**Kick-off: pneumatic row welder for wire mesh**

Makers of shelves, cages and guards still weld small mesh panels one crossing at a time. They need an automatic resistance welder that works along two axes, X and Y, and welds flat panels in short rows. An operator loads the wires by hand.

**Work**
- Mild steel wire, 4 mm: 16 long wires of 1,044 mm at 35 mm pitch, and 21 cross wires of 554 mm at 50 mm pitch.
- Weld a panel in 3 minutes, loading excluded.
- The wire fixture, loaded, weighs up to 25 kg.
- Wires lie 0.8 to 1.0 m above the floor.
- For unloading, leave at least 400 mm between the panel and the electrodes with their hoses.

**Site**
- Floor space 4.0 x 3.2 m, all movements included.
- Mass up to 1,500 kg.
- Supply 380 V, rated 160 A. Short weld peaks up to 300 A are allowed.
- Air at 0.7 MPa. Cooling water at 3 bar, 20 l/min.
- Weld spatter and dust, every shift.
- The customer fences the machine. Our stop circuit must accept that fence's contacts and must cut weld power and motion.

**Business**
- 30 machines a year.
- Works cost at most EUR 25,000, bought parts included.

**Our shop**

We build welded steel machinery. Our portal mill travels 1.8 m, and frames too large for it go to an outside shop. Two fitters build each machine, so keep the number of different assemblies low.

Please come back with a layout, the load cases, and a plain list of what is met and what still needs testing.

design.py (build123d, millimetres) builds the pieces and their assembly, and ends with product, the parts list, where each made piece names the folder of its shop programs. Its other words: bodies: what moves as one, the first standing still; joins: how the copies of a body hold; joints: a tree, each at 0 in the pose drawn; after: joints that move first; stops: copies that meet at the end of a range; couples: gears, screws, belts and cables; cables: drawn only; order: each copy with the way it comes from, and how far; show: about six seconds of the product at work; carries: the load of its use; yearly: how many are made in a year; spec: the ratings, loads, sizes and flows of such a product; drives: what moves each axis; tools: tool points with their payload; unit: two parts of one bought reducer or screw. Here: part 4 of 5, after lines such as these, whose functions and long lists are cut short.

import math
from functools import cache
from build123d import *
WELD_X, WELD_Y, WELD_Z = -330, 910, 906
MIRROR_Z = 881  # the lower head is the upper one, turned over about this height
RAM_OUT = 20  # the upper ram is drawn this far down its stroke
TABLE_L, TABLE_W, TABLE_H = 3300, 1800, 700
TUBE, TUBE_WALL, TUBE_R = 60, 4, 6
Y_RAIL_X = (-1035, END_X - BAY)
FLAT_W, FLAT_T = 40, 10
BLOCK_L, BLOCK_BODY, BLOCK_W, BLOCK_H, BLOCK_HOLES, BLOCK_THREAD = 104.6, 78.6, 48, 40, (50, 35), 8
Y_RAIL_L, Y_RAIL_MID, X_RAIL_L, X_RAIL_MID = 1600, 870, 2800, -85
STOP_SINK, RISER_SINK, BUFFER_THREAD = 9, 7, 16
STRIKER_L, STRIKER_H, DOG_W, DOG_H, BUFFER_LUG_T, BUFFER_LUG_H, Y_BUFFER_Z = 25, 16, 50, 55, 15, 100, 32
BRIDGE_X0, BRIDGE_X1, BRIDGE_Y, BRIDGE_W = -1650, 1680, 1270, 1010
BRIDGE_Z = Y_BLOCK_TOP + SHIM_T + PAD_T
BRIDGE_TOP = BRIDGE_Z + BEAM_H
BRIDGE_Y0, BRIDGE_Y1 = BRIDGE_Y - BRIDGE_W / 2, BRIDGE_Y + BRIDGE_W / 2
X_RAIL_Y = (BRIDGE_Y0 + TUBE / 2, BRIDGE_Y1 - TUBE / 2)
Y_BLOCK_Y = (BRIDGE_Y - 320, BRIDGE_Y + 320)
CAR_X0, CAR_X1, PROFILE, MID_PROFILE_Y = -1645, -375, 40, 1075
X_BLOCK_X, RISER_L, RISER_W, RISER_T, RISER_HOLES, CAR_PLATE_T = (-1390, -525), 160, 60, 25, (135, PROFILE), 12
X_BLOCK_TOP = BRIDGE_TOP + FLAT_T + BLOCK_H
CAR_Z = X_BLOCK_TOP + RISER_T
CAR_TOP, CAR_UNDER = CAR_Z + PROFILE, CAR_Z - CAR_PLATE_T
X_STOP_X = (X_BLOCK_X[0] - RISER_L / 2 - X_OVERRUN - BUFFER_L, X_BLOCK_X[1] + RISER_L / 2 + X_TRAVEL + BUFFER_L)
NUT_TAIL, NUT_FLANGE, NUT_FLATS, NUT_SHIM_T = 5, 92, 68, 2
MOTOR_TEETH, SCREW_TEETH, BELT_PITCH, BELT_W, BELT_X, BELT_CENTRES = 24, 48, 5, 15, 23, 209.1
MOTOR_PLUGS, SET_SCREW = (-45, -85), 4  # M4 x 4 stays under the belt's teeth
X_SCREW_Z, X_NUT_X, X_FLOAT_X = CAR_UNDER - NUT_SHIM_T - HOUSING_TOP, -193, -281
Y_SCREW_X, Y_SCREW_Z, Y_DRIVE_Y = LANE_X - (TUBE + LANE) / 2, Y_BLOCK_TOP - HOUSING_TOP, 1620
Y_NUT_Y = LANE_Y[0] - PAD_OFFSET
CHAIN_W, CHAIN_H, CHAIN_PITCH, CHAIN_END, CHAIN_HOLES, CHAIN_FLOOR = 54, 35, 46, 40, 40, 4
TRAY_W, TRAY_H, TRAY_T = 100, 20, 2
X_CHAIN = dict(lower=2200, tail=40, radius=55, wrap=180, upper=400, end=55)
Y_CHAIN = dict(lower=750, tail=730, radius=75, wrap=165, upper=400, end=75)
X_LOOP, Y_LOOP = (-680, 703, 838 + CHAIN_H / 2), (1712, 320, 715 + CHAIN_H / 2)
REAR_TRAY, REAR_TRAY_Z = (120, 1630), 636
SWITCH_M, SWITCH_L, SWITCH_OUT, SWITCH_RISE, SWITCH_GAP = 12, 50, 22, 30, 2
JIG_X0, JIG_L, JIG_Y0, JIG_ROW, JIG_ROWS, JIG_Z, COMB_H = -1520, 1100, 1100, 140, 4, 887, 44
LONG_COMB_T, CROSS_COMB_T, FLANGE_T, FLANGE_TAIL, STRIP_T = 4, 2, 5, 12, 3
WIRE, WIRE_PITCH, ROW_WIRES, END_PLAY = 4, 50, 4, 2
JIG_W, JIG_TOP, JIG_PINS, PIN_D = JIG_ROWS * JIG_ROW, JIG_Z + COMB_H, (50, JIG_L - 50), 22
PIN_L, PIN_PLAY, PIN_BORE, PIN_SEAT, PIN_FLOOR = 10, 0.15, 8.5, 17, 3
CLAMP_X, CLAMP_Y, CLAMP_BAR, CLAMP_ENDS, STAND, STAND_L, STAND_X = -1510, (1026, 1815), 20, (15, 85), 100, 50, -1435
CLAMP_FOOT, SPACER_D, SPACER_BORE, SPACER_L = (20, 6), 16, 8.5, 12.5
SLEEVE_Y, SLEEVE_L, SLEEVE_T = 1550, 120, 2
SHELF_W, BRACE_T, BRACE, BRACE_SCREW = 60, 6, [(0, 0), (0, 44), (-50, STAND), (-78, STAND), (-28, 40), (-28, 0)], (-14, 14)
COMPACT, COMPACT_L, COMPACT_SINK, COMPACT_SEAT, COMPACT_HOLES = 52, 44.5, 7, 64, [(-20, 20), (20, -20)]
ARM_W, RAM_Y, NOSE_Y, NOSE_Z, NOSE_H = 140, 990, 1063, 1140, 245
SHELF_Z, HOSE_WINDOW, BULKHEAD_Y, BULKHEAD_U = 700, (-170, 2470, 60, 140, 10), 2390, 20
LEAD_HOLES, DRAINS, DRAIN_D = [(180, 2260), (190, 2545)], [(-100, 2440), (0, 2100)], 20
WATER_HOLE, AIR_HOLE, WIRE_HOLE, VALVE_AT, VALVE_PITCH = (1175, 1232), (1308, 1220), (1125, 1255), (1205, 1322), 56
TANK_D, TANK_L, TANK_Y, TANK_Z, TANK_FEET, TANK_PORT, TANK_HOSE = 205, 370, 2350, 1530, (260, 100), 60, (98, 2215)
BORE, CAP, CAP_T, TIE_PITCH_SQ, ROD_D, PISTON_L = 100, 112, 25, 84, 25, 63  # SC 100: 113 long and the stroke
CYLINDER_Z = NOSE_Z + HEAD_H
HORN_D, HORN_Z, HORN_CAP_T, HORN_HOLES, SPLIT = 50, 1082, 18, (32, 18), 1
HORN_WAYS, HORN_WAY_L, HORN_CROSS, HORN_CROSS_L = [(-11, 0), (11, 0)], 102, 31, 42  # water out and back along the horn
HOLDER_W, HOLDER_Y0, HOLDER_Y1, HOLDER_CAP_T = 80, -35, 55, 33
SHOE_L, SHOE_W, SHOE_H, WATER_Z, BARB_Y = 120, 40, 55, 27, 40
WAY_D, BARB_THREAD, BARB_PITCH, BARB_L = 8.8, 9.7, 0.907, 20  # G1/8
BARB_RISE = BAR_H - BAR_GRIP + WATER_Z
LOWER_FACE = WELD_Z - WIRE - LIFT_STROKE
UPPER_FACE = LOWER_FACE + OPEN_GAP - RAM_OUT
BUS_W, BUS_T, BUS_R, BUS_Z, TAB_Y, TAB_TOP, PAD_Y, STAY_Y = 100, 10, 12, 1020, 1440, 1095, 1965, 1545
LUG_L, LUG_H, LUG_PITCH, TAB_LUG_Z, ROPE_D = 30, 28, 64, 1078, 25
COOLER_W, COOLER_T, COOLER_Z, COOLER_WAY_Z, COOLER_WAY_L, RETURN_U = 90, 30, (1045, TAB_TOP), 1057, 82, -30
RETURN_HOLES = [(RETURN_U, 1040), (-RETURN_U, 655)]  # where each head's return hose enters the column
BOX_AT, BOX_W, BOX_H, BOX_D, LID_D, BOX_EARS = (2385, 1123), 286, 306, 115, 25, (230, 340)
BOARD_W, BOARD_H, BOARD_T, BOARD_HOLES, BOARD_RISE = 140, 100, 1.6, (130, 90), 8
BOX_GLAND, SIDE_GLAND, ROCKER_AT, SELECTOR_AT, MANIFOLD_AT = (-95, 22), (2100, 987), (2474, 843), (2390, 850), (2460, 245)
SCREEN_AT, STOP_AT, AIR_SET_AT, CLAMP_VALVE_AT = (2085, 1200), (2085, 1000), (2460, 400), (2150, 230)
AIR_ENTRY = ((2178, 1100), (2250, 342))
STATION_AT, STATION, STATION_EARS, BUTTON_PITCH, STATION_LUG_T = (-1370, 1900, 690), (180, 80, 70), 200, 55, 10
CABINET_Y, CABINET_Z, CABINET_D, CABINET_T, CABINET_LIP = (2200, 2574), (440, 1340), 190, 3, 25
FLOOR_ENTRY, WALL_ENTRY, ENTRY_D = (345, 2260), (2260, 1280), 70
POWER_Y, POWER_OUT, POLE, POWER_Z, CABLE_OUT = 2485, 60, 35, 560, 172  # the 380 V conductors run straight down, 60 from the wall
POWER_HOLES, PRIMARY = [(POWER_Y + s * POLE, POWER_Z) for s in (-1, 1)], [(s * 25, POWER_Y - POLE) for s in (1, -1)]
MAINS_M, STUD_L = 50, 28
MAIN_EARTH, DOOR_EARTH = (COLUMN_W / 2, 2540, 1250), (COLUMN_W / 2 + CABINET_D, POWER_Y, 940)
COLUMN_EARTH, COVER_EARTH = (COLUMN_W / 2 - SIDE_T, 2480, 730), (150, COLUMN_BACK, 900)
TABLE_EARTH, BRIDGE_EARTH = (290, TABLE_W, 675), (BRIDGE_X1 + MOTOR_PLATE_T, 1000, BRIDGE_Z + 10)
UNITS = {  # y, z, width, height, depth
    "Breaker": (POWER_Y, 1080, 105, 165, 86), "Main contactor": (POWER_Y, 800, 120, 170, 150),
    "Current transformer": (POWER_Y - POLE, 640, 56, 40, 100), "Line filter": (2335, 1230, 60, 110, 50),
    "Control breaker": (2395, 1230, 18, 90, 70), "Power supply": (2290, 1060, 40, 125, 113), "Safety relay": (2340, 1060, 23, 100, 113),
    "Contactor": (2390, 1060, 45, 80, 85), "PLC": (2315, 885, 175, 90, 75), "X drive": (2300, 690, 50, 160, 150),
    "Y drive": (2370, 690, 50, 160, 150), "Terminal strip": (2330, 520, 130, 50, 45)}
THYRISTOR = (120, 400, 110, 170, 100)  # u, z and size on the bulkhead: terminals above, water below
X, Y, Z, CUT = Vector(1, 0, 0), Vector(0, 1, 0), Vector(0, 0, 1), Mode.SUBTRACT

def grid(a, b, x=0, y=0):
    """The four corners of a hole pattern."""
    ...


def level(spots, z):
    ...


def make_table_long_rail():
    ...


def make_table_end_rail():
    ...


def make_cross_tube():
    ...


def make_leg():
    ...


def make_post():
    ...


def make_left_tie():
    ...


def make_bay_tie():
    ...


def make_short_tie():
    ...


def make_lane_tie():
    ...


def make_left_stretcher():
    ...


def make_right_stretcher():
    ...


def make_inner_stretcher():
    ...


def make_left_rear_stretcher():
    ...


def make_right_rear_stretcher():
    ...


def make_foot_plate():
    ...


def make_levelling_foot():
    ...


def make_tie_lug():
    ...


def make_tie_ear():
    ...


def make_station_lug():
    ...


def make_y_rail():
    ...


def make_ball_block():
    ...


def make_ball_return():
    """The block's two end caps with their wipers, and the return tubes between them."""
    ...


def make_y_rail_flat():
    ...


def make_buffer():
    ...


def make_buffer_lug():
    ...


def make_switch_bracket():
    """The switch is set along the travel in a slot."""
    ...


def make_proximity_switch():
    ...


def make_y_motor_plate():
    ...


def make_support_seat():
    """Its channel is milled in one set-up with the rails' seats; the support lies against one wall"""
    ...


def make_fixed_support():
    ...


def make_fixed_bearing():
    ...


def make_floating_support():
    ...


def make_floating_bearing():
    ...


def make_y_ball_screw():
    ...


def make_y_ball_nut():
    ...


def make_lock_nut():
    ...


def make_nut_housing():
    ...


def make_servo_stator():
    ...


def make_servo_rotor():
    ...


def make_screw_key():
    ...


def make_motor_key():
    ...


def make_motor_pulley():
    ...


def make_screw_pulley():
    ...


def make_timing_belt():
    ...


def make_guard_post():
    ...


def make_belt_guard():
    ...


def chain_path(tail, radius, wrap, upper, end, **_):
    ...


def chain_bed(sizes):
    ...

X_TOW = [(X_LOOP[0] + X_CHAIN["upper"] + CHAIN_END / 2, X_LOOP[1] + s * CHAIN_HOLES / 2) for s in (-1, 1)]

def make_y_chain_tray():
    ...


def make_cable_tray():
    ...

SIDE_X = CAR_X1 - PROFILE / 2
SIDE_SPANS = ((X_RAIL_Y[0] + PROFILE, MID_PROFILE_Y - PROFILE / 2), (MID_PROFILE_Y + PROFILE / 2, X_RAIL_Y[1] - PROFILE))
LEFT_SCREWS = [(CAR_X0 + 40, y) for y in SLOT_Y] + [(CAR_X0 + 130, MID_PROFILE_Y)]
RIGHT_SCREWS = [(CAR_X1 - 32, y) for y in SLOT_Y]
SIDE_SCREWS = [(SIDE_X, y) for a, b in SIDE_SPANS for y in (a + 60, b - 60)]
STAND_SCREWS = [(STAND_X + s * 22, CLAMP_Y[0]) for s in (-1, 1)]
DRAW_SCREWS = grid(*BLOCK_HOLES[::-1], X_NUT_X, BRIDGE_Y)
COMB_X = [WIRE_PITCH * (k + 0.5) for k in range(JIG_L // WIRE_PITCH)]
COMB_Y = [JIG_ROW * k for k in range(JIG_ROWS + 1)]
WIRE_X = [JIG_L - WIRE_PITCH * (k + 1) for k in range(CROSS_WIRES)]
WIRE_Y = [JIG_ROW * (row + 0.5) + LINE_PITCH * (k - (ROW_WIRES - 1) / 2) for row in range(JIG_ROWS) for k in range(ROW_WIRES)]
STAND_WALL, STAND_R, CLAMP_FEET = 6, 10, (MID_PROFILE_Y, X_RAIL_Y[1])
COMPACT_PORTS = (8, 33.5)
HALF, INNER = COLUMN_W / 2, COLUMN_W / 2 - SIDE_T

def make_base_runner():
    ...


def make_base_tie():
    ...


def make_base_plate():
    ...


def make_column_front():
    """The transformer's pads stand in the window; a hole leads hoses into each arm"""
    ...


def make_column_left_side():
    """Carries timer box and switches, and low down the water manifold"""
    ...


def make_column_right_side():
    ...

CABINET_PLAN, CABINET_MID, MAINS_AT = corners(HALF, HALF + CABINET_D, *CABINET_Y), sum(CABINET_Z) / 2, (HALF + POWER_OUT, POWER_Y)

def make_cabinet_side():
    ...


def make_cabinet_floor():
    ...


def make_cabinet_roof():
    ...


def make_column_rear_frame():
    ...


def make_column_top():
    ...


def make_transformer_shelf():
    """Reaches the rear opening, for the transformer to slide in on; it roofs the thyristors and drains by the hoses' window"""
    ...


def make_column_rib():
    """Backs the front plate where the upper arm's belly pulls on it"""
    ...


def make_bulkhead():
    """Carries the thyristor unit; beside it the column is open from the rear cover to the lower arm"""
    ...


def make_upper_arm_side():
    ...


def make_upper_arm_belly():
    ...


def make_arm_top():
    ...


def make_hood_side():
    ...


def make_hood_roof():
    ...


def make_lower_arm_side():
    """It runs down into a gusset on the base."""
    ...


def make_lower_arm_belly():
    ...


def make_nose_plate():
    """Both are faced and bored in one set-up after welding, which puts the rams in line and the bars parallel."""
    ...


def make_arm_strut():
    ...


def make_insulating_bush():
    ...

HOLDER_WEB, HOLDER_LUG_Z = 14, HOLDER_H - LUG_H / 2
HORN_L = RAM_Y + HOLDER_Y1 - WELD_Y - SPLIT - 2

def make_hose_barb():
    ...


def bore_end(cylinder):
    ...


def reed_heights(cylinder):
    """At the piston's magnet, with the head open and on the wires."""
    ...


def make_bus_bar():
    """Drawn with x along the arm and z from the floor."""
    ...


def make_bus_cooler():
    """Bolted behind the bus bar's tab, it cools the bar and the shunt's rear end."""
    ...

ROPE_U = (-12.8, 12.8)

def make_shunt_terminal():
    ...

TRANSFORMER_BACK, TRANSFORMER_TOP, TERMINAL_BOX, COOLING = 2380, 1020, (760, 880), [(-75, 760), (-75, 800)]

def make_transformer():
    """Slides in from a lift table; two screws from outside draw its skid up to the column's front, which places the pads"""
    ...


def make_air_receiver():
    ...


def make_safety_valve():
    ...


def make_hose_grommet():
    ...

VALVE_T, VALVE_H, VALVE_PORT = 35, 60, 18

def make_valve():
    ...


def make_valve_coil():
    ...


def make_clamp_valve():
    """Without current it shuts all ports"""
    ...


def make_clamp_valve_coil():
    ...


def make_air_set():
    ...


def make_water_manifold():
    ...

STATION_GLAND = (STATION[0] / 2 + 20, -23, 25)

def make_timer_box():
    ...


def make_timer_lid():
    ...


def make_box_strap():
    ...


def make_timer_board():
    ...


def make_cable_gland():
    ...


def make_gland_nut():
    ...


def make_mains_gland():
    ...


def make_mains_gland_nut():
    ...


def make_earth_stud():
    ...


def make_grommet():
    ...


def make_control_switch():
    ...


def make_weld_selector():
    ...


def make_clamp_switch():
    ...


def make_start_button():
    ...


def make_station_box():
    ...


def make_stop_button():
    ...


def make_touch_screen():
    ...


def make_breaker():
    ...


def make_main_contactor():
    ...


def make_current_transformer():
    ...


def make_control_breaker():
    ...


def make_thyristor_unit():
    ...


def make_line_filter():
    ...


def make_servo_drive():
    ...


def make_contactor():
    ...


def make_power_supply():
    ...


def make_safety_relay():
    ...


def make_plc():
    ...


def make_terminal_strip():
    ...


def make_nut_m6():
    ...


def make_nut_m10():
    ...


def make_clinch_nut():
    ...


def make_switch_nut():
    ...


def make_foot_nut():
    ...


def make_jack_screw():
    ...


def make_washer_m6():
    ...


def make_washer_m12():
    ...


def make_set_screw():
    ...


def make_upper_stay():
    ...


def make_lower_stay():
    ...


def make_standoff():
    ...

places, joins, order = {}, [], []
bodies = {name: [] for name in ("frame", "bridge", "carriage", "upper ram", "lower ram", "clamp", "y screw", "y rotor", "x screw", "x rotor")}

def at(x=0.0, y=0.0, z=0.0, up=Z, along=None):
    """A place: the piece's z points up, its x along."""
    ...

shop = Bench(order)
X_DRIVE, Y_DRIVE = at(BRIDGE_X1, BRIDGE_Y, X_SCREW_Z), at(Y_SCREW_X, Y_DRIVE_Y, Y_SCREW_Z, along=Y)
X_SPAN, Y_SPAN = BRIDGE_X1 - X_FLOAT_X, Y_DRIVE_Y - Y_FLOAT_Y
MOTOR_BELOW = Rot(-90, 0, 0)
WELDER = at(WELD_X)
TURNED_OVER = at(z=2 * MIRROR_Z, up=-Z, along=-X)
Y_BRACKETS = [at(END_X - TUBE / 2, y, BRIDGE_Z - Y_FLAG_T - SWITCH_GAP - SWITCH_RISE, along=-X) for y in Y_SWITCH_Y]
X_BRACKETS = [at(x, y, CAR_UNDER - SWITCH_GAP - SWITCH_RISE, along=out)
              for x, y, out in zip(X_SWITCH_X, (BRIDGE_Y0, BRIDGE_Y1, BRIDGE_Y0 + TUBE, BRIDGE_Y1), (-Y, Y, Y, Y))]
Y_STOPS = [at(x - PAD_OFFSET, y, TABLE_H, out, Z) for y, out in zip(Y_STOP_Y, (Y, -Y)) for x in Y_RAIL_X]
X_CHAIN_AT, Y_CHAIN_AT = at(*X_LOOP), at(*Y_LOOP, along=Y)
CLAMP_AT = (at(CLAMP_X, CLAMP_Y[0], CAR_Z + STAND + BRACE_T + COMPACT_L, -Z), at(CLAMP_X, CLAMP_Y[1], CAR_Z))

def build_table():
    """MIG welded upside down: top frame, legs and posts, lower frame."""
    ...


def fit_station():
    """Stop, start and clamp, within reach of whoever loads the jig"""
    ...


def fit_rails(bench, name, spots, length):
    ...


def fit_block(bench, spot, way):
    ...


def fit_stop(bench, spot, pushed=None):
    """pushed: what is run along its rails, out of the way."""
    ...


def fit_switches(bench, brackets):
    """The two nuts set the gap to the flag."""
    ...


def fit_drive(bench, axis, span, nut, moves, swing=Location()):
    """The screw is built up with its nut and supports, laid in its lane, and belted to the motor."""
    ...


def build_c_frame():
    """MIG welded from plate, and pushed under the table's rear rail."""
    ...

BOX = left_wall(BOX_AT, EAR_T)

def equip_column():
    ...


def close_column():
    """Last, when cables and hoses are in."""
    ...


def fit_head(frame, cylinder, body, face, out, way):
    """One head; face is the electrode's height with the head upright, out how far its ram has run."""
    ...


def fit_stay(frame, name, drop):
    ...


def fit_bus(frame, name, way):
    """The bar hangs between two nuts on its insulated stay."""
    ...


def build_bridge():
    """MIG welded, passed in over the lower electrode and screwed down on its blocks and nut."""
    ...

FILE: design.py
def build_carriage():
    """Screwed together upside down, then run onto the rails from their left ends."""
    for y in X_RAIL_Y:
        fit_stop(shop.on("bridge"), at(X_STOP_X[1], y, BRIDGE_TOP + FLAT_T))
    c, first = shop.on("carriage"), len(bodies["carriage"])
    feet = [(x, y) for x in X_BLOCK_X for y in X_RAIL_Y]
    riser_screws = [p for foot in feet for p in grid(*RISER_HOLES, *foot)]
    f, z, mid = c.aside("carriage frame", -X * 1600), CAR_Z + PROFILE / 2, (CAR_X0 + CAR_X1) / 2
    beams = f.put("Carriage beam", [at(mid, y, z) for y in X_RAIL_Y])
    f.put("Jig bearer", at(mid, MID_PROFILE_Y, z))
    f.put("Slot nut", [at(*p, CAR_Z) for p in sorted(LEFT_SCREWS + RIGHT_SCREWS + riser_screws)], X * 1300)
    f.put("Slot nut", [at(JIG_X0 + x, MID_PROFILE_Y, CAR_TOP, -Z) for x in JIG_PINS], X * 1300)
    f.put("Jig pin", [at(JIG_X0 + x, MID_PROFILE_Y, CAR_TOP) for x in JIG_PINS], Z * 20)
    f.screws(8, 16, [(JIG_X0 + x, MID_PROFILE_Y, CAR_TOP + PIN_FLOOR) for x in JIG_PINS], washer=True, button=True)
    for k, name in enumerate(("Short side profile", "Long side profile")):
        side = f.aside(name, X * 60)
        side.put(name, at(SIDE_X, sum(SIDE_SPANS[k]) / 2, z, along=Y))
        side.put("Slot nut", [at(*p, CAR_Z, along=Y) for p in SIDE_SCREWS[2 * k:2 * k + 2]], Y * 620)
    f.put("Left carriage plate", at(CAR_X0, BRIDGE_Y, CAR_UNDER), -Z * 50)
    f.put("Right carriage plate", at(CAR_X1, BRIDGE_Y, CAR_UNDER), -Z * 50)
    f.screws(8, 22, level(LEFT_SCREWS + RIGHT_SCREWS + SIDE_SCREWS, CAR_UNDER), -Z, button=True)  # low heads pass over the lower electrode
    for k, foot in enumerate(feet):
        runner = f.aside(f"runner {k + 1}", -Z * 50)
        fit_block(runner, at(*foot, BRIDGE_TOP + FLAT_T), Z * 50)
        runner.put("Riser", at(*foot, X_BLOCK_TOP))
        runner.screws(6, 25, level(grid(*BLOCK_HOLES, *foot), CAR_Z - RISER_SINK))
    ends = (X_BLOCK_X[0] - RISER_HOLES[0] / 2, X_BLOCK_X[1] + RISER_HOLES[0] / 2)
    f.put("Striker", [at(x, y, X_BLOCK_TOP - STRIKER_H, along=Y) for x in ends for y in X_RAIL_Y], -Z * 50)
    f.screws(8, 50, [(x, y, X_BLOCK_TOP - STRIKER_H) for x, y in riser_screws if x in ends], -Z)
    f.screws(8, 35, [(x, y, X_BLOCK_TOP) for x, y in riser_screws if x not in ends], -Z)
    for beam_copy, y in zip(beams, X_RAIL_Y):
        for x, out in ((CAR_X0, -X), (CAR_X1, X)):
            f.put("Profile cap", at(x, y, z, out), out * 20, press=[beam_copy])
    stand = f.aside("clamp stand", Z * 60)
    post = stand.put("Clamp stand", at(STAND_X, CLAMP_Y[0], CAR_Z + STAND / 2, along=Y))
    shelf = stand.put("Clamp shelf", at(CLAMP_X, CLAMP_Y[0], CAR_Z + STAND), weld=post)
    brace = stand.on(frame=at(STAND_X - STAND / 2, CLAMP_Y[0] - STAND_L / 2 + BRACE_T, CAR_Z, -Y))
    brace.put("Clamp brace", at(), Z * 30, weld=post + shelf)
    brace.put("Tube saddle", at(*BRACE_SCREW, BRACE_T), Z * 20)
    brace.screws(8, 22, [(*BRACE_SCREW, 2 * BRACE_T)], button=True)
    brace.put("Nut M8", at(*BRACE_SCREW, 0, -Z), -Z * 20)
    f.screws(8, 30, level(STAND_SCREWS, CAR_UNDER), -Z, button=True)
    f.put("Nut M8", [at(*p, CAR_Z + STAND_WALL) for p in STAND_SCREWS], [Z * 50, Y * 60])
    for y in X_RAIL_Y:
        fit_stop(shop.on("bridge"), at(X_STOP_X[0], y, BRIDGE_TOP + FLAT_T, along=-X), {name: [300, 0, 0] for name in bodies["carriage"][first:]})
    c.put("Nut shim", at(X_NUT_X, BRIDGE_Y, CAR_UNDER - NUT_SHIM_T), X * 70)
    c.screws(6, 25, level(DRAW_SCREWS, CAR_Z))

    c.put("Insulating strip", at(JIG_X0, MID_PROFILE_Y, CAR_TOP), glue=["Jig bearer-1"])
    c.put("Insulating strip", at(JIG_X0, X_RAIL_Y[1], CAR_TOP), glue=beams[1:])
    jig = c.aside("jig", Z * 60)
    sides = jig.put("Side comb", [at(JIG_X0 + JIG_L, JIG_Y0, JIG_Z, Y, -X), at(JIG_X0, JIG_Y0 + JIG_W, JIG_Z, -Y)])
    combs = jig.put("Long comb", [at(JIG_X0, JIG_Y0 + y, JIG_Z, -Y) for y in COMB_Y[1:-1]])
    ends = [at(JIG_X0 + COMB_X[0], JIG_Y0, JIG_Z, X), at(JIG_X0 + COMB_X[-1], JIG_Y0 + JIG_W, JIG_Z, -X, -Y)]
    jig.put("End comb", ends, weld=sides + combs)  # TIG tacks
    jig.put("Cross comb", [at(JIG_X0 + x, JIG_Y0, JIG_Z, X) for x in COMB_X[1:-1]], weld=sides)
    jig.put("Front jig flange", at(JIG_X0, JIG_Y0 - LONG_COMB_T / 2, JIG_TOP - FLANGE_T), weld=sides[:1])
    jig.put("Rear jig flange", at(JIG_X0, JIG_Y0 + JIG_W + LONG_COMB_T / 2, JIG_TOP - FLANGE_T), weld=sides[1:])

    # Shut, each piston is 2.5 short of one end of its 15 mm; both meet the other end together
    under = JIG_TOP + CLAMP_FOOT[1]
    rod_ends = (at(CLAMP_X, CLAMP_Y[0], under + CLAMP_BAR + SPACER_L, -Z), at(CLAMP_X, CLAMP_Y[1], under))
    for spot, rod_end, z in zip(CLAMP_AT, rod_ends, (COMPACT_SINK, COMPACT_L - COMPACT_SINK)):
        fittings = [spot * at(-COMPACT / 2, 0, h) for h in COMPACT_PORTS]
        c.step(c.copies("Clamp cylinder", spot) + c.copies("Clamp fitting", fittings) + c.copies("Clamp piston", rod_end, "clamp"), Z * 60)
        c.screws(5, 45, [(spot * at(*p, z)).position for p in COMPACT_HOLES], sunk=COMPACT_SINK)
    clamp = c.on("clamp")
    bar = clamp.aside("clamp beam", -X * 200)
    steel = bar.put("Clamp beam", at(CLAMP_X, CLAMP_Y[0], under, along=Y))
    bar.put("Beam sleeve", at(CLAMP_X, SLEEVE_Y, under + CLAMP_BAR / 2, along=Y), Y * 450, press=steel)
    bar.put("Clamp foot", [at(CLAMP_X, y, under, -Z) for y in CLAMP_FEET], -Z * 15)
    clamp.put("Spacer", at(CLAMP_X, CLAMP_Y[0], under + CLAMP_BAR), -X * 100)
    clamp.screws(8, 45, [(CLAMP_X, CLAMP_Y[0], under)], -Z, washer=True)
    clamp.screws(8, 30, [(CLAMP_X, CLAMP_Y[1], under + CLAMP_BAR)])
    wires = c.put("Line wire", [at(JIG_X0 + JIG_L / 2, JIG_Y0 + y, WELD_Z - WIRE / 2, X) for y in WIRE_Y], Z * 40)
    c.put("Cross wire", [at(JIG_X0 + x, JIG_Y0 + JIG_W / 2, WELD_Z + WIRE / 2, Y) for x in WIRE_X], Z * 40, rests=[wires[0], wires[-1]])


def fit_chain(axis, spot, sizes, fixed, moving, screw):
    def end(x, z):
        return [(x + CHAIN_END / 2, s * CHAIN_HOLES / 2, z) for s in (-1, 1)]

    run, loop = shop.on(fixed, spot), shop.on(moving, spot)
    run.step(run.copies(axis + " chain run", at()) + loop.copies(axis + " chain loop", at()), [Z * 22, -Y * 1000])
    run.screws(6, 16, end(sizes["lower"], chain_bed(sizes) + 3))
    run.put("Nut M6", [at(*p, -Z) for p in end(sizes["lower"], chain_bed(sizes) - TRAY_T)], -Z * 15)
    loop.screws(6, screw, end(sizes["upper"], sizes["end"] - CHAIN_H / 2 + 3))


build_table()
fit_rails(shop, "Y rail", [at(x, Y_RAIL_MID, TABLE_H + FLAT_T, along=Y) for x in Y_RAIL_X], Y_RAIL_L)
for lug in Y_STOPS:
    shop.on(frame=lug).put("Buffer", at(Y_BUFFER_Z, 0, BUFFER_LUG_T), Z * 20)
for rail_x in Y_RAIL_X:
    for block_y in Y_BLOCK_Y[::-1]:
        fit_block(shop.on("bridge"), at(rail_x, block_y, TABLE_H + FLAT_T, along=Y), -Y * (block_y + BLOCK_L))
fit_drive(shop.on(frame=Y_DRIVE), "Y", Y_SPAN, Y_NUT_Y - Y_DRIVE_Y, "bridge", MOTOR_BELOW)
fit_switches(shop, Y_BRACKETS)
fit_station()
build_c_frame()
equip_column()
fit_stay(Location(), "Upper", 285)
fit_stay(TURNED_OVER, "Lower", 100)
fit_bus(TURNED_OVER, "Lower", [-Z * 100, -X * 1600])
fit_bus(Location(), "Upper", [-Z * 28, -X * 1600])
fit_head(TURNED_OVER, "Lift cylinder", "lower ram", 2 * MIRROR_Z - LOWER_FACE, 0, [-Y * 25, -Z * 1500])
build_bridge()
build_carriage()
fit_head(Location(), "Weld cylinder", "upper ram", UPPER_FACE, RAM_OUT, -Y * 1200)
shop.put("Tow pad", at(X_TOW[0][0], X_LOOP[1], CAR_Z), body="carriage")
fit_chain("X", X_CHAIN_AT, X_CHAIN, "bridge", "carriage", 25)
fit_chain("Y", Y_CHAIN_AT, Y_CHAIN, "frame", "bridge", 10)
close_column()


# ---------------------------------------------------------------- cables and hoses
# 380 V AC, 4 x 50 mm2 from the site's lockable isolator: gland > breaker 160 A > main contactor > through the current transformer
#   > thyristor pair > transformer, and back by the contactor's second pole. A weld draws 265 A for 0.12 s in 1.7 s, which heats like 70 A.
# 7 V AC, 14 kA: transformer pad > upper bus bar > shunt > holder, horn, stem, shoe, bar > wires > the same below > second pad.
# 220 V AC, 12 A: breaker > control breaker 16 A > control switch > filter > 24 V supply, and > contactor 25 A > X and Y drives.
# 24 V DC, 5 A: supply > terminal strip > PLC, safety relay, touch screen, timer board, firing module.
# X and Y servo: power (4 x 1.5 mm2, 15 A peak) and encoder cable from its drive; those of X pass the Y chain.
# PLC inputs: eight proximity and four reed switches, start, clamp switch, weld selector, air pressure, water flow, thermostat.
#   PLC outputs: lift and clamp valves. The clamp moves only while its switch is held; a started cycle keeps it shut.
# Head valve and firing module: outputs of the timer board, by way of the terminal strip. The weld selector's first contact lies in
#   the firing line, so at "no weld" the heads work without current. The screen sets and reads the timer over the PLC's RS-485.
# Both stop buttons > safety relay > both contactors, the drives' safe torque off with dynamic braking, valves and firing:
#   the transformer is dead before the heads have opened, and the clamp stays where it is. The X and Y zone switches, when both
#   are on, cut the drives' enable by wire; a held key on the screen then only lets X creep back.
#   The machine has no guard of its own: the site's fence or light curtain is wired in series with the stop buttons.
# Earth: mains cable > stud in the cabinet > terminal strip (drives, motors), its cover, table and bridge; column > transformer, rear cover.
# Air: air set > receiver > head valve, and > clamp valve, at 0.5 MPa; the lift valve takes the line's 0.7 MPa.
# Water, 4 l/min a branch: manifold > horn > shoe > bus cooler > manifold for each head; transformer; thyristors.
cables = []
RUBBER, RED, TUBING, LEAD_GREY, EARTH = "black rubber", "#c22a35 plastic", "#17181c plastic", "#77797d plastic", "green plastic"
TOW_Y, CHAIN_OUT = BRIDGE_Y0 + 5, (Y_LOOP[1] + Y_CHAIN["lower"] + 60, Y_LOOP[2] - Y_CHAIN["radius"])  # the two ends of the Y chain


def route(d, points, body="frame", frame=WELDER):
    """Straights between the points, each corner bent to a little over three diameters."""
    points = [(frame * Location(p)).position for p in points]
    ways = [(b - a).normalized() for a, b in zip(points, points[1:])]
    stations = [(points[0], ways[0])]
    for p, a, b in zip(points[1:], ways, ways[1:]):
        back = 3.1 * d * math.tan(math.radians(a.get_angle(b)) / 2)
        stations += [(p - a * back, a), (p + b * back, b)] if back > 1 else [(p, (a + b).normalized())]
    return [[body, list(p), list(way)] for p, way in [*stations, (points[-1], ways[-1])]]


def lay(d, finish, *stretches):
    cables.append({"d": d, "finish": finish, "through": sum(stretches, [])})


def terminal(name, end, offset=0):
    """From the lane under the cabinet's cover into a unit's upper (1) or lower (-1) terminals."""
    y, z, _, height, depth = UNITS[name]
    return [(HALF + out, y + offset, z + end * (height / 2 - 9)) for out in (CABLE_OUT, depth - 12)]


def lug(name, end, pole, beyond=0):
    """A 380 V terminal on a unit's top (1) or bottom (-1), or a point in line with it."""
    y, z, _, height, _ = UNITS[name]
    return HALF + POWER_OUT, y + pole * POLE, z + end * (height / 2 + beyond)


def slots(centre):
    """The places of the cables in one grommet."""
    return iter([(centre[0] + 10 * (k % 5 - 2), centre[1] + 10 * (k // 5 - 1.5)) for k in range(20)])


floor_slots, wall_slots, tray_lanes = slots(FLOOR_ENTRY), slots(WALL_ENTRY), iter(range(TABLE_W + 8, TABLE_W + TRAY_W, 7))


def from_below(d, finish, lead, *unit):
    """Up through the cabinet's floor. lead gives, for the cable's own u, its stretches and points up to the table's rear."""
    u, y = next(floor_slots)
    *before, points = lead(u)
    low = CABINET_Z[0] - 70 - (y - FLOOR_ENTRY[1])
    end = terminal(*unit) if unit else [(HALF + CABLE_OUT, *MAIN_EARTH[1:]), (HALF + STUD_L, *MAIN_EARTH[1:])]
    lay(d, finish, *before, route(d, [*points, (u, 2120, low), (u, y, low), (u, y, 480), (HALF + CABLE_OUT, y - 15, 560), *end]))


def from_column(d, finish, points, *unit, before=()):
    """Out of the column's dry top, through the wall into the cabinet."""
    y, z = next(wall_slots)
    lay(d, finish, *before, route(d, [*points, (INNER - 40, y, z), (HALF + CABLE_OUT, y, z), *terminal(*unit)]))


def through_chain(spot, sizes, side, moving, fixed, outward=0):
    path, stations = chain_path(**sizes), []
    for k in range(25):
        s = 1 - k / 24 * (1 - sizes["tail"] / path.length)
        p, way = path @ s + Z.cross(path % s) * outward, path % s
        stations += route(0, [(p.X, side, p.Y), (p.X - way.X, side, p.Y - way.Y)], moving, spot)[:1]
    return stations + route(0, [(sizes["lower"] + x, side, -sizes["radius"] - outward) for x in (0, 1)], fixed, spot)[:1]


def in_tray(x, z, leave):
    """Past the table's right end and along the tray behind it, in the next free lane."""
    y, floor = next(tray_lanes), REAR_TRAY_Z + TRAY_T + 5
    return [(x - WELD_X, 1300, z), (x - WELD_X, 1600, floor), (x - WELD_X, y, floor), (leave, y, floor), (leave, 2000, floor)]


def wire_earth():
    (u, y, z), (cu, cy, cz) = COLUMN_EARTH, COVER_EARTH
    lay(8, EARTH, route(8, [(u - STUD_L, y, z), (70, y, z + 10), (70, TRANSFORMER_BACK, z + 10)]))
    lay(6, EARTH, route(6, [(u - STUD_L, y, z), (cu, y, z), (cu, y, cz + 150), (cu, cy - 55, cz + 150), (cu, cy - 55, cz), (cu, cy - STUD_L, cz)]))
    (_, y, z), (du, dy, dz), (tu, ty, tz), (gu, gy) = MAIN_EARTH, DOOR_EARTH, TABLE_EARTH, MAINS_AT
    stud = (HALF + STUD_L, y, z)
    lay(8, EARTH, route(8, [(gu + 8, gy + 8, CABINET_Z[1] - 22), (gu + 25, y, z), stud]))
    lay(6, EARTH, route(6, [stud, (HALF + CABLE_OUT, y, z), *terminal("Terminal strip", 1, 58)]))
    lay(6, EARTH, route(6, [stud, (du - 70, y, z), (du - 70, dy, dz), (du - STUD_L, dy, dz)]))
    from_below(6, EARTH, lambda u: [[(tu, ty + STUD_L, tz), (tu, ty + 120, tz), (u, 2000, tz - 30)]])


def wire_power():
    (gu, gy), sheath = MAINS_AT, CABINET_Z[1] - 22
    lay(34, RUBBER, route(34, [(gu, gy, CABINET_Z[1] + 42), (gu, gy, sheath)]))
    for pole in (-1, 0, 1):
        lay(14, RUBBER, route(14, [(gu - 8 + 8 * abs(pole), gy + 9 * pole, sheath), lug("Breaker", 1, pole, 60), lug("Breaker", 1, pole)]))
    for pole in (-1, 1):
        lay(14, RUBBER, route(14, [lug("Breaker", -1, pole), lug("Main contactor", 1, pole)]))
    tu, tz, _, height, _ = THYRISTOR
    (first, y), (second, _), top, box = *PRIMARY, tz + height / 2, TERMINAL_BOX[0]
    lay(14, RUBBER, route(14, [lug("Main contactor", -1, -1), (gu, y, POWER_Z), (tu + 25, y, POWER_Z), (tu + 25, y, top)]))
    lay(14, RUBBER, route(14, [(tu - 25, y, top), (tu - 25, y, top + 55), (first, y, SHELF_Z - 70), (first, y, box)]))
    lay(14, RUBBER, route(14, [lug("Main contactor", -1, 1), (gu, *POWER_HOLES[1]), (tu + 50, *POWER_HOLES[1]), (second, y, POWER_Z),
                               (second, y, box)]))


def wire_controls():
    for d, a, b in ((8, ("Breaker", -1, 0), ("Control breaker", 1)), (8, ("Line filter", -1, 15), ("Contactor", 1, -10)),
                    (6, ("Line filter", -1, -15), ("Power supply", 1)), (6, ("Power supply", -1), ("Terminal strip", 1, 44)),
                    (8, ("Contactor", -1, -12), ("X drive", 1, 10)), (8, ("Contactor", -1, 12), ("Y drive", 1, 10)),
                    (6, ("Terminal strip", 1, -30), ("PLC", -1, 80)), (6, ("Terminal strip", 1, 14), ("Safety relay", -1)),
                    (5, ("Safety relay", 1, 8), ("Contactor", 1, 12)), (5, ("Safety relay", 1, 3), ("Main contactor", 1, 0)),
                    (5, ("Safety relay", -1, -7), ("X drive", 1, -4)), (5, ("Safety relay", -1, 7), ("Y drive", 1, -4)),
                    (6, ("PLC", -1, 60), ("X drive", 1, -17)), (6, ("PLC", -1, 70), ("Y drive", 1, -17)),
                    (5, ("Current transformer", -1, 0), ("Terminal strip", -1, 58))):
        lay(d, RUBBER, route(d, terminal(*a)[::-1] + terminal(*b)))
    high, (hu, hy) = WALL_ENTRY[1] + 15, LEAD_HOLES[1]
    for d, finish, u, turn, (y, z), unit in (
            (8, RUBBER, 30, -110, (ROCKER_AT[0] - 12, ROCKER_AT[1]), ("Control breaker", -1)),
            (8, RUBBER, 30, -110, (ROCKER_AT[0] + 12, ROCKER_AT[1]), ("Line filter", 1)),
            (5, LEAD_GREY, 35, -152, (SELECTOR_AT[0] - 3, SELECTOR_AT[1]), ("Terminal strip", 1, -10)),
            (5, LEAD_GREY, 35, -152, (SELECTOR_AT[0] + 3, SELECTOR_AT[1]), ("PLC", 1, -80))):
        from_column(d, finish, [(u - HALF, y, z), (turn, y, z), (turn, y, high)], *unit)
    from_column(5, LEAD_GREY, [(HALF - 40, *STOP_AT), (160, *STOP_AT), (160, 2240, STOP_AT[1])], "Safety relay", 1, -8)
    from_column(5, LEAD_GREY, [(HALF - 30, *SCREEN_AT), (150, *SCREEN_AT)], "PLC", 1, 75)
    from_column(5, LEAD_GREY, [(0, 2460, TERMINAL_BOX[1]), (0, 2460, high - 30)], "PLC", 1, 30)
    tu, tz, _, height, depth = THYRISTOR
    gate = tz + height / 2 - 9
    from_column(6, RUBBER, [(tu, BULKHEAD_Y + depth - 12, gate), (tu, hy - 3, gate), (hu, hy - 3, gate), (hu, hy - 3, 1200)], "Terminal strip", 1, 30)
    from_column(5, LEAD_GREY, [(-HALF, *MANIFOLD_AT), (-120, *MANIFOLD_AT), (-120, hy + 3, 200), (hu, hy + 3, 200), (hu, hy + 3, 1210)], "PLC", 1, 50)
    lay(6, RUBBER, route(6, [(BOARD_W / 2, 28, 14), (BOARD_W / 2 + 45, 28, 14), (BOARD_W / 2 + 45, *BOX_GLAND), (BOX_W / 2 - 9, *BOX_GLAND)],
                         frame=WELDER * BOX))
    lay(6, RUBBER, route(6, [(BOARD_W / 2, 0, 14), (BOARD_W / 2 + 37, 0, 14), (BOARD_W / 2 + 37, *BOX_GLAND), (BOX_W / 2 - 9, *BOX_GLAND)],
                         frame=WELDER * BOX))
    inside = route(9, [(BOARD_W / 2, -30, 14), (BOARD_W / 2 + 20, -30, 14), (BOX_W / 2 - 28, *BOX_GLAND), (BOX_W / 2 + 25, *BOX_GLAND)],
                   frame=WELDER * BOX)
    from_column(9, RUBBER, [(-HALF - 45, SIDE_GLAND[0] + 60, SIDE_GLAND[1] + 20), (-HALF - 60, *SIDE_GLAND), (-185, *SIDE_GLAND),
                            (-185, SIDE_GLAND[0], high), (-185, 2300, high)], "Terminal strip", 1, 2, before=[inside])
    x, y, z = Vector(STATION_AT) + STATION_GLAND - X * WELD_X
    rail = (TABLE_W + 4, TABLE_H - 50)
    from_below(7, LEAD_GREY, lambda u: [[(x, y, z), (x + 50, y, z), (x + 120, *rail), (u, *rail), (u, 2000, rail[1])]], "Terminal strip", -1, 20)


def wire_axes():
    """Motors and switches to the cabinet, and the bridge's earth."""
    x, tow, deck, world = Y_LOOP[0], Y_LOOP[2] + Y_CHAIN["end"], BRIDGE_TOP + 3.5, Location()

    def from_bridge(d, side, points, *unit, layer=0):
        z = CHAIN_OUT[1] - layer
        from_below(d, RUBBER, lambda u: [route(d, [*points, (x - side, 950, tow + layer), (x - side, TOW_Y, tow + layer)], "bridge", world),
                                         through_chain(Y_CHAIN_AT, Y_CHAIN, side, "bridge", "frame", layer),
                                         [(x - side - WELD_X, CHAIN_OUT[0], z), *in_tray(x - side, z, u)]], *unit)

    for k, (d, plug) in enumerate(zip((9, 7), MOTOR_PLUGS)):
        px, py, top, out = BRIDGE_X1 + plug, BRIDGE_Y + BELT_CENTRES, 975 + 10 * k, BRIDGE_X1 + 62 - 10 * k
        from_bridge(d, -17 + 8.3 * k, [(px, py, X_SCREW_Z + 66), (px, py, top - 58), (px + 45, py - 30, top), (out, py - 70, top),
                                       (out, py - 70, tow), (out, 1150, tow)], "X drive", -1, -8 + 17 * k)
        py, pz = Y_DRIVE_Y + plug, Y_SCREW_Z - BELT_CENTRES
        from_below(d, RUBBER, lambda u: [[(Y_SCREW_X - 66 - WELD_X, py, pz), (u, py, pz), (u, 2000, pz)]], "Y drive", -1, -8 + 17 * k)
    for k, (on_bridge, on_table) in enumerate(zip(X_BRACKETS, Y_BRACKETS)):
        sx, sy, sz = (on_bridge * at(SWITCH_OUT, 0, SWITCH_RISE - SWITCH_L - 5)).position
        low, rear, out = BRIDGE_Z + 25 - 3 * k, BRIDGE_Y1 + 6, BRIDGE_X1 + 68 + 3 * k
        along_rear = [(sx, sy, low), (sx + 60, rear, low), (out, rear, low), (out, 1150, tow)]
        way = ([(sx, sy, 762), (sx - 22, sy, 740), (sx - 54, sy, 740), (sx - 76, sy, 762), (sx - 76, sy + 10, 795),
                (BRIDGE_X0 - 20, BRIDGE_Y0 + 55, deck), (1600, BRIDGE_Y0 + 55, deck), (1640, 1060, deck), (x + 2.8, 1060, deck)],
               along_rear, [(sx, sy, low), (1520, 1075, low), (1580, 1075, deck), (x - 5.6, 1075, deck)], along_rear)[k]
        from_bridge(4, -2.8 + 4.2 * min(k, 2), [(sx, sy, sz), *way], "PLC", -1, -70 + 8 * k, layer=6 * (k // 3))
        sx, sy, sz = (on_table * at(SWITCH_OUT, 0, SWITCH_RISE - SWITCH_L - 5)).position - X * WELD_X
        low, out = TABLE_H - TUBE - 14, TABLE_L / 2 + 5 + 5 * k
        from_below(4, RUBBER, lambda u: [[(sx, sy, sz), (sx, sy, low), (out - WELD_X, sy, low), *in_tray(out, low, u)]], "PLC", -1, -30 + 8 * k)

    (bx, by, bz), (tu, ty, tz), layer = BRIDGE_EARTH, TABLE_EARTH, 6
    z = CHAIN_OUT[1] - layer
    lay(4, EARTH, route(4, [(bx + STUD_L, by, bz), (bx + 52, by, bz), (bx + 52, 950, tow + 12), (x, 900, tow + layer), (x, TOW_Y, tow + layer)],
                        "bridge", world),
        through_chain(Y_CHAIN_AT, Y_CHAIN, 0, "bridge", "frame", layer),
        route(4, [(x - WELD_X, CHAIN_OUT[0], z), *in_tray(x, z, tu + 15)[:-1], (tu + 15, ty + 60, tz - 20), (tu, ty + STUD_L, tz)]))


def pipe_clamp():
    """The clamp valve's leads and air, and its two tubes through both chains to the cylinders."""
    x, tow, world = Y_LOOP[0], Y_LOOP[2] + Y_CHAIN["end"], Location()
    vu, (vy, vz) = HALF + VALVE_T / 2, CLAMP_VALVE_AT
    for s in (-1, 1):
        from_below(4, LEAD_GREY, lambda u: [[(vu + 15, vy + s * 85, vz), (u, vy + s * 85, vz), (u, vy - 90, vz + 60)]], "PLC", -1, 20 + 4 * s)
    switch = (AIR_SET_AT[0] - 60, AIR_SET_AT[1] - 60)
    from_below(5, LEAD_GREY, lambda u: [[(HALF + 63, *switch), (u, *switch), (u, 2060, 290)]], "PLC", -1, 36)
    ay, az, drop = AIR_SET_AT[0] - 95, AIR_SET_AT[1] - 60, vy + 170
    lay(8, TUBING, route(8, [(vu, ay, az), (vu, drop, az), (vu, drop, vz - 75), (vu, vy, vz - 75), (vu, vy, vz - VALVE_H / 2 - 10)]))
    for k, port in enumerate(COMPACT_PORTS):
        (fx, fy, fz), (_, ry, rz) = [(spot * at(-COMPACT / 2 - 12, 0, h)).position for spot, h in zip(CLAMP_AT, (port, COMPACT_PORTS[1 - k]))]
        s, side, face, near = 7 * k - 3.5, 11.5 + 6.5 * k, X_RAIL_Y[0] - PROFILE - 4, fy - 36
        upper, lower, y = X_LOOP[2] + X_CHAIN["end"], X_LOOP[2] - X_CHAIN["radius"], X_LOOP[1] + s
        beside, over, flat = fx - 16 + s, CAR_TOP + 8, CAR_Z + 5
        lay(6, TUBING, route(6, [(fx, fy + 16, fz), (fx, fy + 39 - s, fz), (beside, fy + 39 - s, over), (beside, 1120, over), (beside, 1180, flat),
                                 (beside, 1620, flat), (beside, 1680, over), (beside - 30, ry, over), (beside - 30, ry + 45, rz), (fx, ry + 45, rz),
                                 (fx, ry + 16, rz)], "carriage", world))
        saddle, port_y = STAND_X - STAND / 2 + BRACE_SCREW[0] - s, vy + (2 * k - 1) * VALVE_PORT
        lay(6, TUBING,
            route(6, [(fx, fy - 16, fz), (fx, near, fz), (saddle + 10, near, 900), (saddle - 10, 850, 930), (saddle - 10, face, 930),
                      (-1430, face, 901 - s), (-200, face, 901 - s), (-200, y, upper), (-240, y, upper)], "carriage", world),
            through_chain(X_CHAIN_AT, X_CHAIN, s, "carriage", "bridge"),
            route(6, [(1550, y, lower), (1570, y, lower), (1630 - s, y, 818), (1630 - s, 870 + s, 818), (x - side, 870 + s, 818),
                      (x - side, 790, tow), (x - side, TOW_Y, tow)], "bridge", world),
            through_chain(Y_CHAIN_AT, Y_CHAIN, side, "bridge", "frame"),
            route(6, [(x - side - WELD_X, *CHAIN_OUT), *in_tray(x - side, CHAIN_OUT[1], 390 + s), (390 + s, 2080, vz + 90),
                      (390 + s, port_y, vz + 90), (vu, port_y, vz + 90), (vu, port_y, vz + VALVE_H / 2 + 14)]))


def pipe_head(upper):
    """Air, water, leads and shunt of one head. Points are those of the upper head; the lower takes them turned over."""
    cylinder, body, face = ("Weld cylinder", "upper ram", UPPER_FACE) if upper else ("Lift cylinder", "lower ram", 2 * MIRROR_Z - LOWER_FACE)
    horn = HORN_Z - RAM_OUT * upper

    def over(points):
        return points if upper else [(-u, y, 2 * MIRROR_Z - z) for u, y, z in points]

    def along_arm(u, z, hole):
        return [(u, *hole), (u, 1800, z), (u, 2040, z)]

    vu, (vy, vz), port = -(ARM_W + VALVE_T) / 2, VALVE_AT, CAP / 2 + 18
    top, low, high = vz + VALVE_H / 2 + 14, CYLINDER_Z + CAP_T / 2, CYLINDER_Z + bore_end(cylinder) + CAP_T / 2
    lay(10, TUBING, route(10, over([(vu, vy - VALVE_PORT, top), (vu, vy - VALVE_PORT, top + 30), (0, RAM_Y + port + 30, high),
                                    (0, RAM_Y + port, high)])))
    lay(10, TUBING, route(10, over([(vu, vy + VALVE_PORT, top), (vu, vy + VALVE_PORT, top + 55), (port + 40, 1110, top + 55), (port + 40, RAM_Y, low),
                                    (port, RAM_Y, low)])))
    feed = over([(vu, vy, vz - VALVE_H / 2 - 10), (vu, vy, AIR_HOLE[1]), (-125, *AIR_HOLE), *along_arm(18, AIR_HOLE[1] - 8, AIR_HOLE)])
    (hu, hy), nozzle, entry = TANK_HOSE, TANK_Y - TANK_D / 2 - 20, AIR_ENTRY[not upper]
    out, outlet = HALF + 45, AIR_SET_AT[0] - 95
    if upper:
        tank = [[(s * hu, hy, 1220), (s * hu, hy, 1410), (s * TANK_PORT, nozzle - 90, TANK_Z), (s * TANK_PORT, nozzle, TANK_Z)] for s in (-1, 1)]
        z = AIR_SET_AT[1] - 36
        lay(12, TUBING, route(12, feed + tank[0]))
        lay(12, TUBING, route(12, [*tank[1][::-1], (hu, *entry), (out, *entry), (out, entry[0], z), (out, outlet, z)]))
    else:
        lay(12, TUBING, route(12, [*feed, (120, *entry), (out, *entry), (out, outlet, entry[1])]))

    reed, out = TIE_PITCH_SQ / 2 + 16 / math.sqrt(2), ARM_W / 2 + 16
    leads = [[(vu, WIRE_HOLE[0], vz - 22), (vu, *WIRE_HOLE), *along_arm(-10, 1252, WIRE_HOLE)]]
    for k, z in enumerate(reed_heights(cylinder)):
        hole = (WIRE_HOLE[0] - 2.2 + 4.4 * k, WIRE_HOLE[1])
        leads.append([(reed, RAM_Y + reed, CYLINDER_Z + z), (out, RAM_Y + out, CYLINDER_Z + z), (out, *hole), *along_arm(10 + 4 * k, 1252, hole)])
    for k, (points, (u, y)) in enumerate(zip(leads, grid(4.2, 4.2, *LEAD_HOLES[0]))):
        unit = ("Terminal strip", 1, -20) if upper and not k else ("PLC", 1, -65 + 8 * k + (0 if upper else 60))
        rise = [(6 * k, 2270, 1252)] if upper else [(-6 * k, 2120, 470), (u, y, 470), (u, y, 1180), (u - 30, y, 1230)]
        from_column(4, LEAD_GREY, over(points) + rise, *unit)

    (near, _), (far, _), tail = *HORN_WAYS, WELD_Y + SPLIT + HORN_L + BARB_L
    barb, tip, inner, outer = face + BARB_RISE, SHOE_W / 2 + BARB_L, 86, 110
    rear, front, cooler = WELD_Y + BARB_Y, WELD_Y - BARB_Y, (TAB_Y + BUS_T + COOLER_T / 2, COOLER_WAY_Z)
    y, (ru, rz) = MANIFOLD_AT[0] + (-20 if upper else 60), RETURN_HOLES[not upper]
    supply, back = [manifold(s, y) for s in (-1, 1)]
    inside = [(supply[0][0], y, 1212)] if upper else [(-70, 2300, 360), (-70, y, 360), (supply[0][0], y, 360)]
    lay(12, RED, route(12, over([(near, tail, horn), (near, tail + 22, horn), (-60, tail + 65, horn)]), body),
        route(12, [*over([(-112, WATER_HOLE[0], WATER_HOLE[1] - 40), (-112, *WATER_HOLE), *along_arm(-20, WATER_HOLE[1], WATER_HOLE)]),
                   *inside, *supply]))
    drop = [(inner, tail + 40, barb)] if upper else [(inner, tail + 40, horn), (inner, rear, horn)]  # the lower stays under the bridge
    lay(12, RED, route(12, over([(far, tail, horn), (far, tail + 40, horn), *drop, (inner, rear, barb), (tip, rear, barb)]), body))
    u = tip + 38 if upper else outer
    lay(12, RED, route(12, over([(tip, front, barb), (u, front, barb), (u, front + 90, horn), (u, tail + 60, horn)]), body),
        route(12, over([(outer, TAB_Y - 60, COOLER_WAY_Z), (outer, *cooler), (COOLER_W / 2 + BARB_L, *cooler)])))
    start, = over([(RETURN_U, TAB_Y + BUS_T + COOLER_T + BARB_L, COOLER_WAY_Z)])
    throat = [(ru, 1640, 1078), (ru, 1880, 1050), (ru, 1940, rz), (ru, 2120, rz), (back[0][0], 2200, rz), (back[0][0], y, rz)] if upper else [
        (ru, 1620, 716), (ru, 1840, 716), (ru, 1930, rz), (ru, 2040, rz), (-90, 2300, 400), (-90, y, 400), (back[0][0], y, 400)]
    lay(12, RED, route(12, [start, (ru, start[1] + 25, start[2]), *throat, *back]))
    for u in ROPE_U:
        start, end = (u, RAM_Y + HOLDER_Y1 + LUG_L - 4, horn + HOLDER_LUG_Z), (u, TAB_Y - LUG_L + 4, TAB_LUG_Z)
        lay(ROPE_D, "copper", *[route(0, over([p, (u, p[1] + 1, p[2])]), on)[:1] for p, on in ((start, body), (end, "frame"))])


def manifold(s, y):
    """The foot of a riser, and the supply (-1) or return (1) port that it ends on."""
    return [(u, y, MANIFOLD_AT[1] + 13 * s) for u in (-160 - 10 * s, 16 - HALF)]

def cool_column():
    tu, tz, _, height, _ = THYRISTOR
    for s, (cu, cz) in zip((-1, 1), COOLING):
        (u, y, z), port = manifold(s, MANIFOLD_AT[0] + 20)
        lay(12, RED, route(12, [port, (u, y, z), (u, y, cz), (cu, y, cz), (cu, TRANSFORMER_BACK + 25, cz)]))
        (_, y, z), port = manifold(s, MANIFOLD_AT[0] - 60)
        lay(12, RED, route(12, [port, (tu - 30 * s, y, z), (tu - 30 * s, y, tz - height / 2)]))


wire_earth()
wire_power()
wire_controls()
wire_axes()
pipe_clamp()
pipe_head(upper=True)
pipe_head(upper=False)
cool_column()

if __name__ == "__main__":
    assembly = Compound(children=[
        *[place * make_table_long_rail() for place in places["Table long rail"]],  # Table long rail
        *[place * make_table_end_rail() for place in places["Table end rail"]],  # Table end rail
        *[place * make_cross_tube() for place in places["Cross tube"]],  # Cross tube
        *[place * make_left_tie() for place in places["Left tie"]],  # Left tie
        *[place * make_short_tie() for place in places["Short tie"]],  # Short tie
        *[place * make_lane_tie() for place in places["Lane tie"]],  # Lane tie
        *[place * make_bay_tie() for place in places["Bay tie"]],  # Bay tie
        *[place * make_leg() for place in places["Leg"]],  # Leg
        *[place * make_post() for place in places["Post"]],  # Post
        *[place * make_left_stretcher() for place in places["Left stretcher"]],  # Left stretcher
        *[place * make_right_stretcher() for place in places["Right stretcher"]],  # Right stretcher
        *[place * make_inner_stretcher() for place in places["Inner stretcher"]],  # Inner stretcher
        *[place * make_left_rear_stretcher() for place in places["Left rear stretcher"]],  # Left rear stretcher
        *[place * make_right_rear_stretcher() for place in places["Right rear stretcher"]],  # Right rear stretcher
        *[place * make_foot_plate() for place in places["Foot plate"]],  # Foot plate
        *[place * make_y_rail_flat() for place in places["Y rail flat"]],  # Y rail flat
        *[place * make_support_seat() for place in places["Support seat"]],  # Support seat
        *[place * make_y_motor_plate() for place in places["Y motor plate"]],  # Y motor plate
        *[place * make_tie_lug() for place in places["Tie lug"]],  # Tie lug
        *[place * make_buffer_lug() for place in places["Buffer lug"]],  # Buffer lug
        *[place * make_cable_tray() for place in places["Cable tray"]],  # Cable tray
        *[place * make_station_lug() for place in places["Station lug"]],  # Station lug
        *[place * make_earth_stud() for place in places["Earth stud"]],  # Earth stud
        *[place * make_switch_bracket() for place in places["Switch bracket"]],  # Switch bracket
        *[place * make_y_chain_tray() for place in places["Y chain tray"]],  # Y chain tray
        *[place * make_foot_nut() for place in places["Foot nut"]],  # Foot nut
        *[place * make_levelling_foot() for place in places["Levelling foot"]],  # Levelling foot
        *[place * make_y_rail() for place in places["Y rail"]],  # Y rail
        *[place * make_buffer() for place in places["Buffer"]],  # Buffer
        *[place * make_ball_block() for place in places["Ball block"]],  # Ball block
        *[place * make_ball_return() for place in places["Ball return"]],  # Ball return
        *[place * make_y_ball_screw() for place in places["Y ball screw"]],  # Y ball screw
        *[place * make_y_ball_nut() for place in places["Y ball nut"]],  # Y ball nut
        *[place * make_nut_housing() for place in places["Nut housing"]],  # Nut housing
        *[place * make_fixed_support() for place in places["Fixed support"]],  # Fixed support
        *[place * make_fixed_bearing() for place in places["Fixed bearing"]],  # Fixed bearing
        *[place * make_floating_support() for place in places["Floating support"]],  # Floating support
        *[place * make_floating_bearing() for place in places["Floating bearing"]],  # Floating bearing
        *[place * make_lock_nut() for place in places["Lock nut"]],  # Lock nut
        *[place * make_screw_key() for place in places["Screw key"]],  # Screw key
        *[place * make_screw_pulley() for place in places["Screw pulley"]],  # Screw pulley
        *[place * make_set_screw() for place in places["Set screw"]],  # Set screw
        *[place * make_servo_stator() for place in places["Servo stator"]],  # Servo stator
        *[place * make_servo_rotor() for place in places["Servo rotor"]],  # Servo rotor
        *[place * make_washer_m6() for place in places["Washer M6"]],  # Washer M6
        *[place * make_nut_m6() for place in places["Nut M6"]],  # Nut M6
        *[place * make_motor_key() for place in places["Motor key"]],  # Motor key
        *[place * make_motor_pulley() for place in places["Motor pulley"]],  # Motor pulley
        *[place * make_timing_belt() for place in places["Timing belt"]],  # Timing belt
        *[place * make_guard_post() for place in places["Guard post"]],  # Guard post
        *[place * make_belt_guard() for place in places["Belt guard"]],  # Belt guard
        *[place * make_proximity_switch() for place in places["Proximity switch"]],  # Proximity switch
        *[place * make_switch_nut() for place in places["Switch nut"]],  # Switch nut
        *[place * make_station_box() for place in places["Station box"]],  # Station box
        *[place * make_stop_button() for place in places["Stop button"]],  # Stop button
        *[place * make_start_button() for place in places["Start button"]],  # Start button
        *[place * make_clamp_switch() for place in places["Clamp switch"]],  # Clamp switch
        *[place * make_base_runner() for place in places["Base runner"]],  # Base runner
        *[place * make_base_tie() for place in places["Base tie"]],  # Base tie
        *[place * make_base_plate() for place in places["Base plate"]],  # Base plate
        *[place * make_column_front() for place in places["Column front"]],  # Column front
        *[place * make_column_left_side() for place in places["Column left side"]],  # Column left side
        *[place * make_column_right_side() for place in places["Column right side"]],  # Column right side
        *[place * make_transformer_shelf() for place in places["Transformer shelf"]],  # Transformer shelf
        *[place * make_column_rib() for place in places["Column rib"]],  # Column rib
        *[place * make_bulkhead() for place in places["Bulkhead"]],  # Bulkhead
        *[place * make_cabinet_side() for place in places["Cabinet side"]],  # Cabinet side
        *[place * make_cabinet_floor() for place in places["Cabinet floor"]],  # Cabinet floor
        *[place * make_cabinet_roof() for place in places["Cabinet roof"]],  # Cabinet roof
        *[place * make_column_rear_frame() for place in places["Column rear frame"]],  # Column rear frame
        *[place * make_column_top() for place in places["Column top"]],  # Column top
        *[place * make_arm_strut() for place in places["Arm strut"]],  # Arm strut
        *[place * make_lower_arm_side() for place in places["Lower arm side"]],  # Lower arm side
        *[place * make_lower_arm_belly() for place in places["Lower arm belly"]],  # Lower arm belly
        *[place * make_arm_top() for place in places["Arm top"]],  # Arm top
        *[place * make_nose_plate() for place in places["Nose plate"]],  # Nose plate
        *[place * make_upper_arm_side() for place in places["Upper arm side"]],  # Upper arm side
        *[place * make_upper_arm_belly() for place in places["Upper arm belly"]],  # Upper arm belly
        *[place * make_hood_side() for place in places["Hood side"]],  # Hood side
        *[place * make_hood_roof() for place in places["Hood roof"]],  # Hood roof
        *[place * make_tie_ear() for place in places["Tie ear"]],  # Tie ear
        *[place * make_jack_screw() for place in places["Jack screw"]],  # Jack screw
        *[place * make_washer_m12() for place in places["Washer M12"]],  # Washer M12
        *[place * make_transformer() for place in places["Transformer"]],  # Transformer
        *[place * make_hose_grommet() for place in places["Hose grommet"]],  # Hose grommet
        *[place * make_thyristor_unit() for place in places["Thyristor unit"]],  # Thyristor unit
        *[place * make_breaker() for place in places["Breaker"]],  # Breaker
        *[place * make_main_contactor() for place in places["Main contactor"]],  # Main contactor
        *[place * make_current_transformer() for place in places["Current transformer"]],  # Current transformer
        *[place * make_line_filter() for place in places["Line filter"]],  # Line filter
        *[place * make_control_breaker() for place in places["Control breaker"]],  # Control breaker
        *[place * make_power_supply() for place in places["Power supply"]],  # Power supply
        *[place * make_safety_relay() for place in places["Safety relay"]],  # Safety relay
        *[place * make_contactor() for place in places["Contactor"]],  # Contactor
        *[place * make_plc() for place in places["PLC"]],  # PLC
        *[place * make_servo_drive() for place in places["Servo drive"]],  # Servo drive
        *[place * make_terminal_strip() for place in places["Terminal strip"]],  # Terminal strip
        *[place * make_control_switch() for place in places["Control switch"]],  # Control switch
        *[place * make_weld_selector() for place in places["Weld selector"]],  # Weld selector
        *[place * make_cable_gland() for place in places["Cable gland"]],  # Cable gland
        *[place * make_water_manifold() for place in places["Water manifold"]],  # Water manifold
        *[place * make_touch_screen() for place in places["Touch screen"]],  # Touch screen
        *[place * make_mains_gland() for place in places["Mains gland"]],  # Mains gland
        *[place * make_mains_gland_nut() for place in places["Mains gland nut"]],  # Mains gland nut
        *[place * make_grommet() for place in places["Grommet"]],  # Grommet
        *[place * make_air_set() for place in places["Air set"]],  # Air set
        *[place * make_valve() for place in places["Valve"]],  # Valve
        *[place * make_valve_coil() for place in places["Valve coil"]],  # Valve coil
        *[place * make_clamp_valve() for place in places["Clamp valve"]],  # Clamp valve
        *[place * make_clamp_valve_coil() for place in places["Clamp valve coil"]],  # Clamp valve coil
        *[place * make_air_receiver() for place in places["Air receiver"]],  # Air receiver
        *[place * make_safety_valve() for place in places["Safety valve"]],  # Safety valve
        *[place * make_timer_box() for place in places["Timer box"]],  # Timer box
        *[place * make_box_strap() for place in places["Box strap"]],  # Box strap
        *[place * make_standoff() for place in places["Standoff"]],  # Standoff
        *[place * make_clinch_nut() for place in places["Clinch nut"]],  # Clinch nut
        *[place * make_timer_board() for place in places["Timer board"]],  # Timer board
        *[place * make_gland_nut() for place in places["Gland nut"]],  # Gland nut
        *[place * make_timer_lid() for place in places["Timer lid"]],  # Timer lid
        *[place * make_upper_stay() for place in places["Upper stay"]],  # Upper stay
        *[place * make_lower_stay() for place in places["Lower stay"]],  # Lower stay
        *[place * make_nut_m10() for place in places["Nut M10"]],  # Nut M10
        *[place * make_insulating_bush() for place in places["Insulating bush"]],  # Insulating bush
        *[place * make_bus_bar() for place in places["Bus bar"]],  # Bus bar
        *[place * make_shunt_terminal() for place in places["Shunt terminal"]],  # Shunt terminal
        *[place * make_bus_cooler() for place in places["Bus cooler"]],  # Bus cooler
        *[place * make_hose_barb() for place in places["Hose barb"]],  # Hose barb
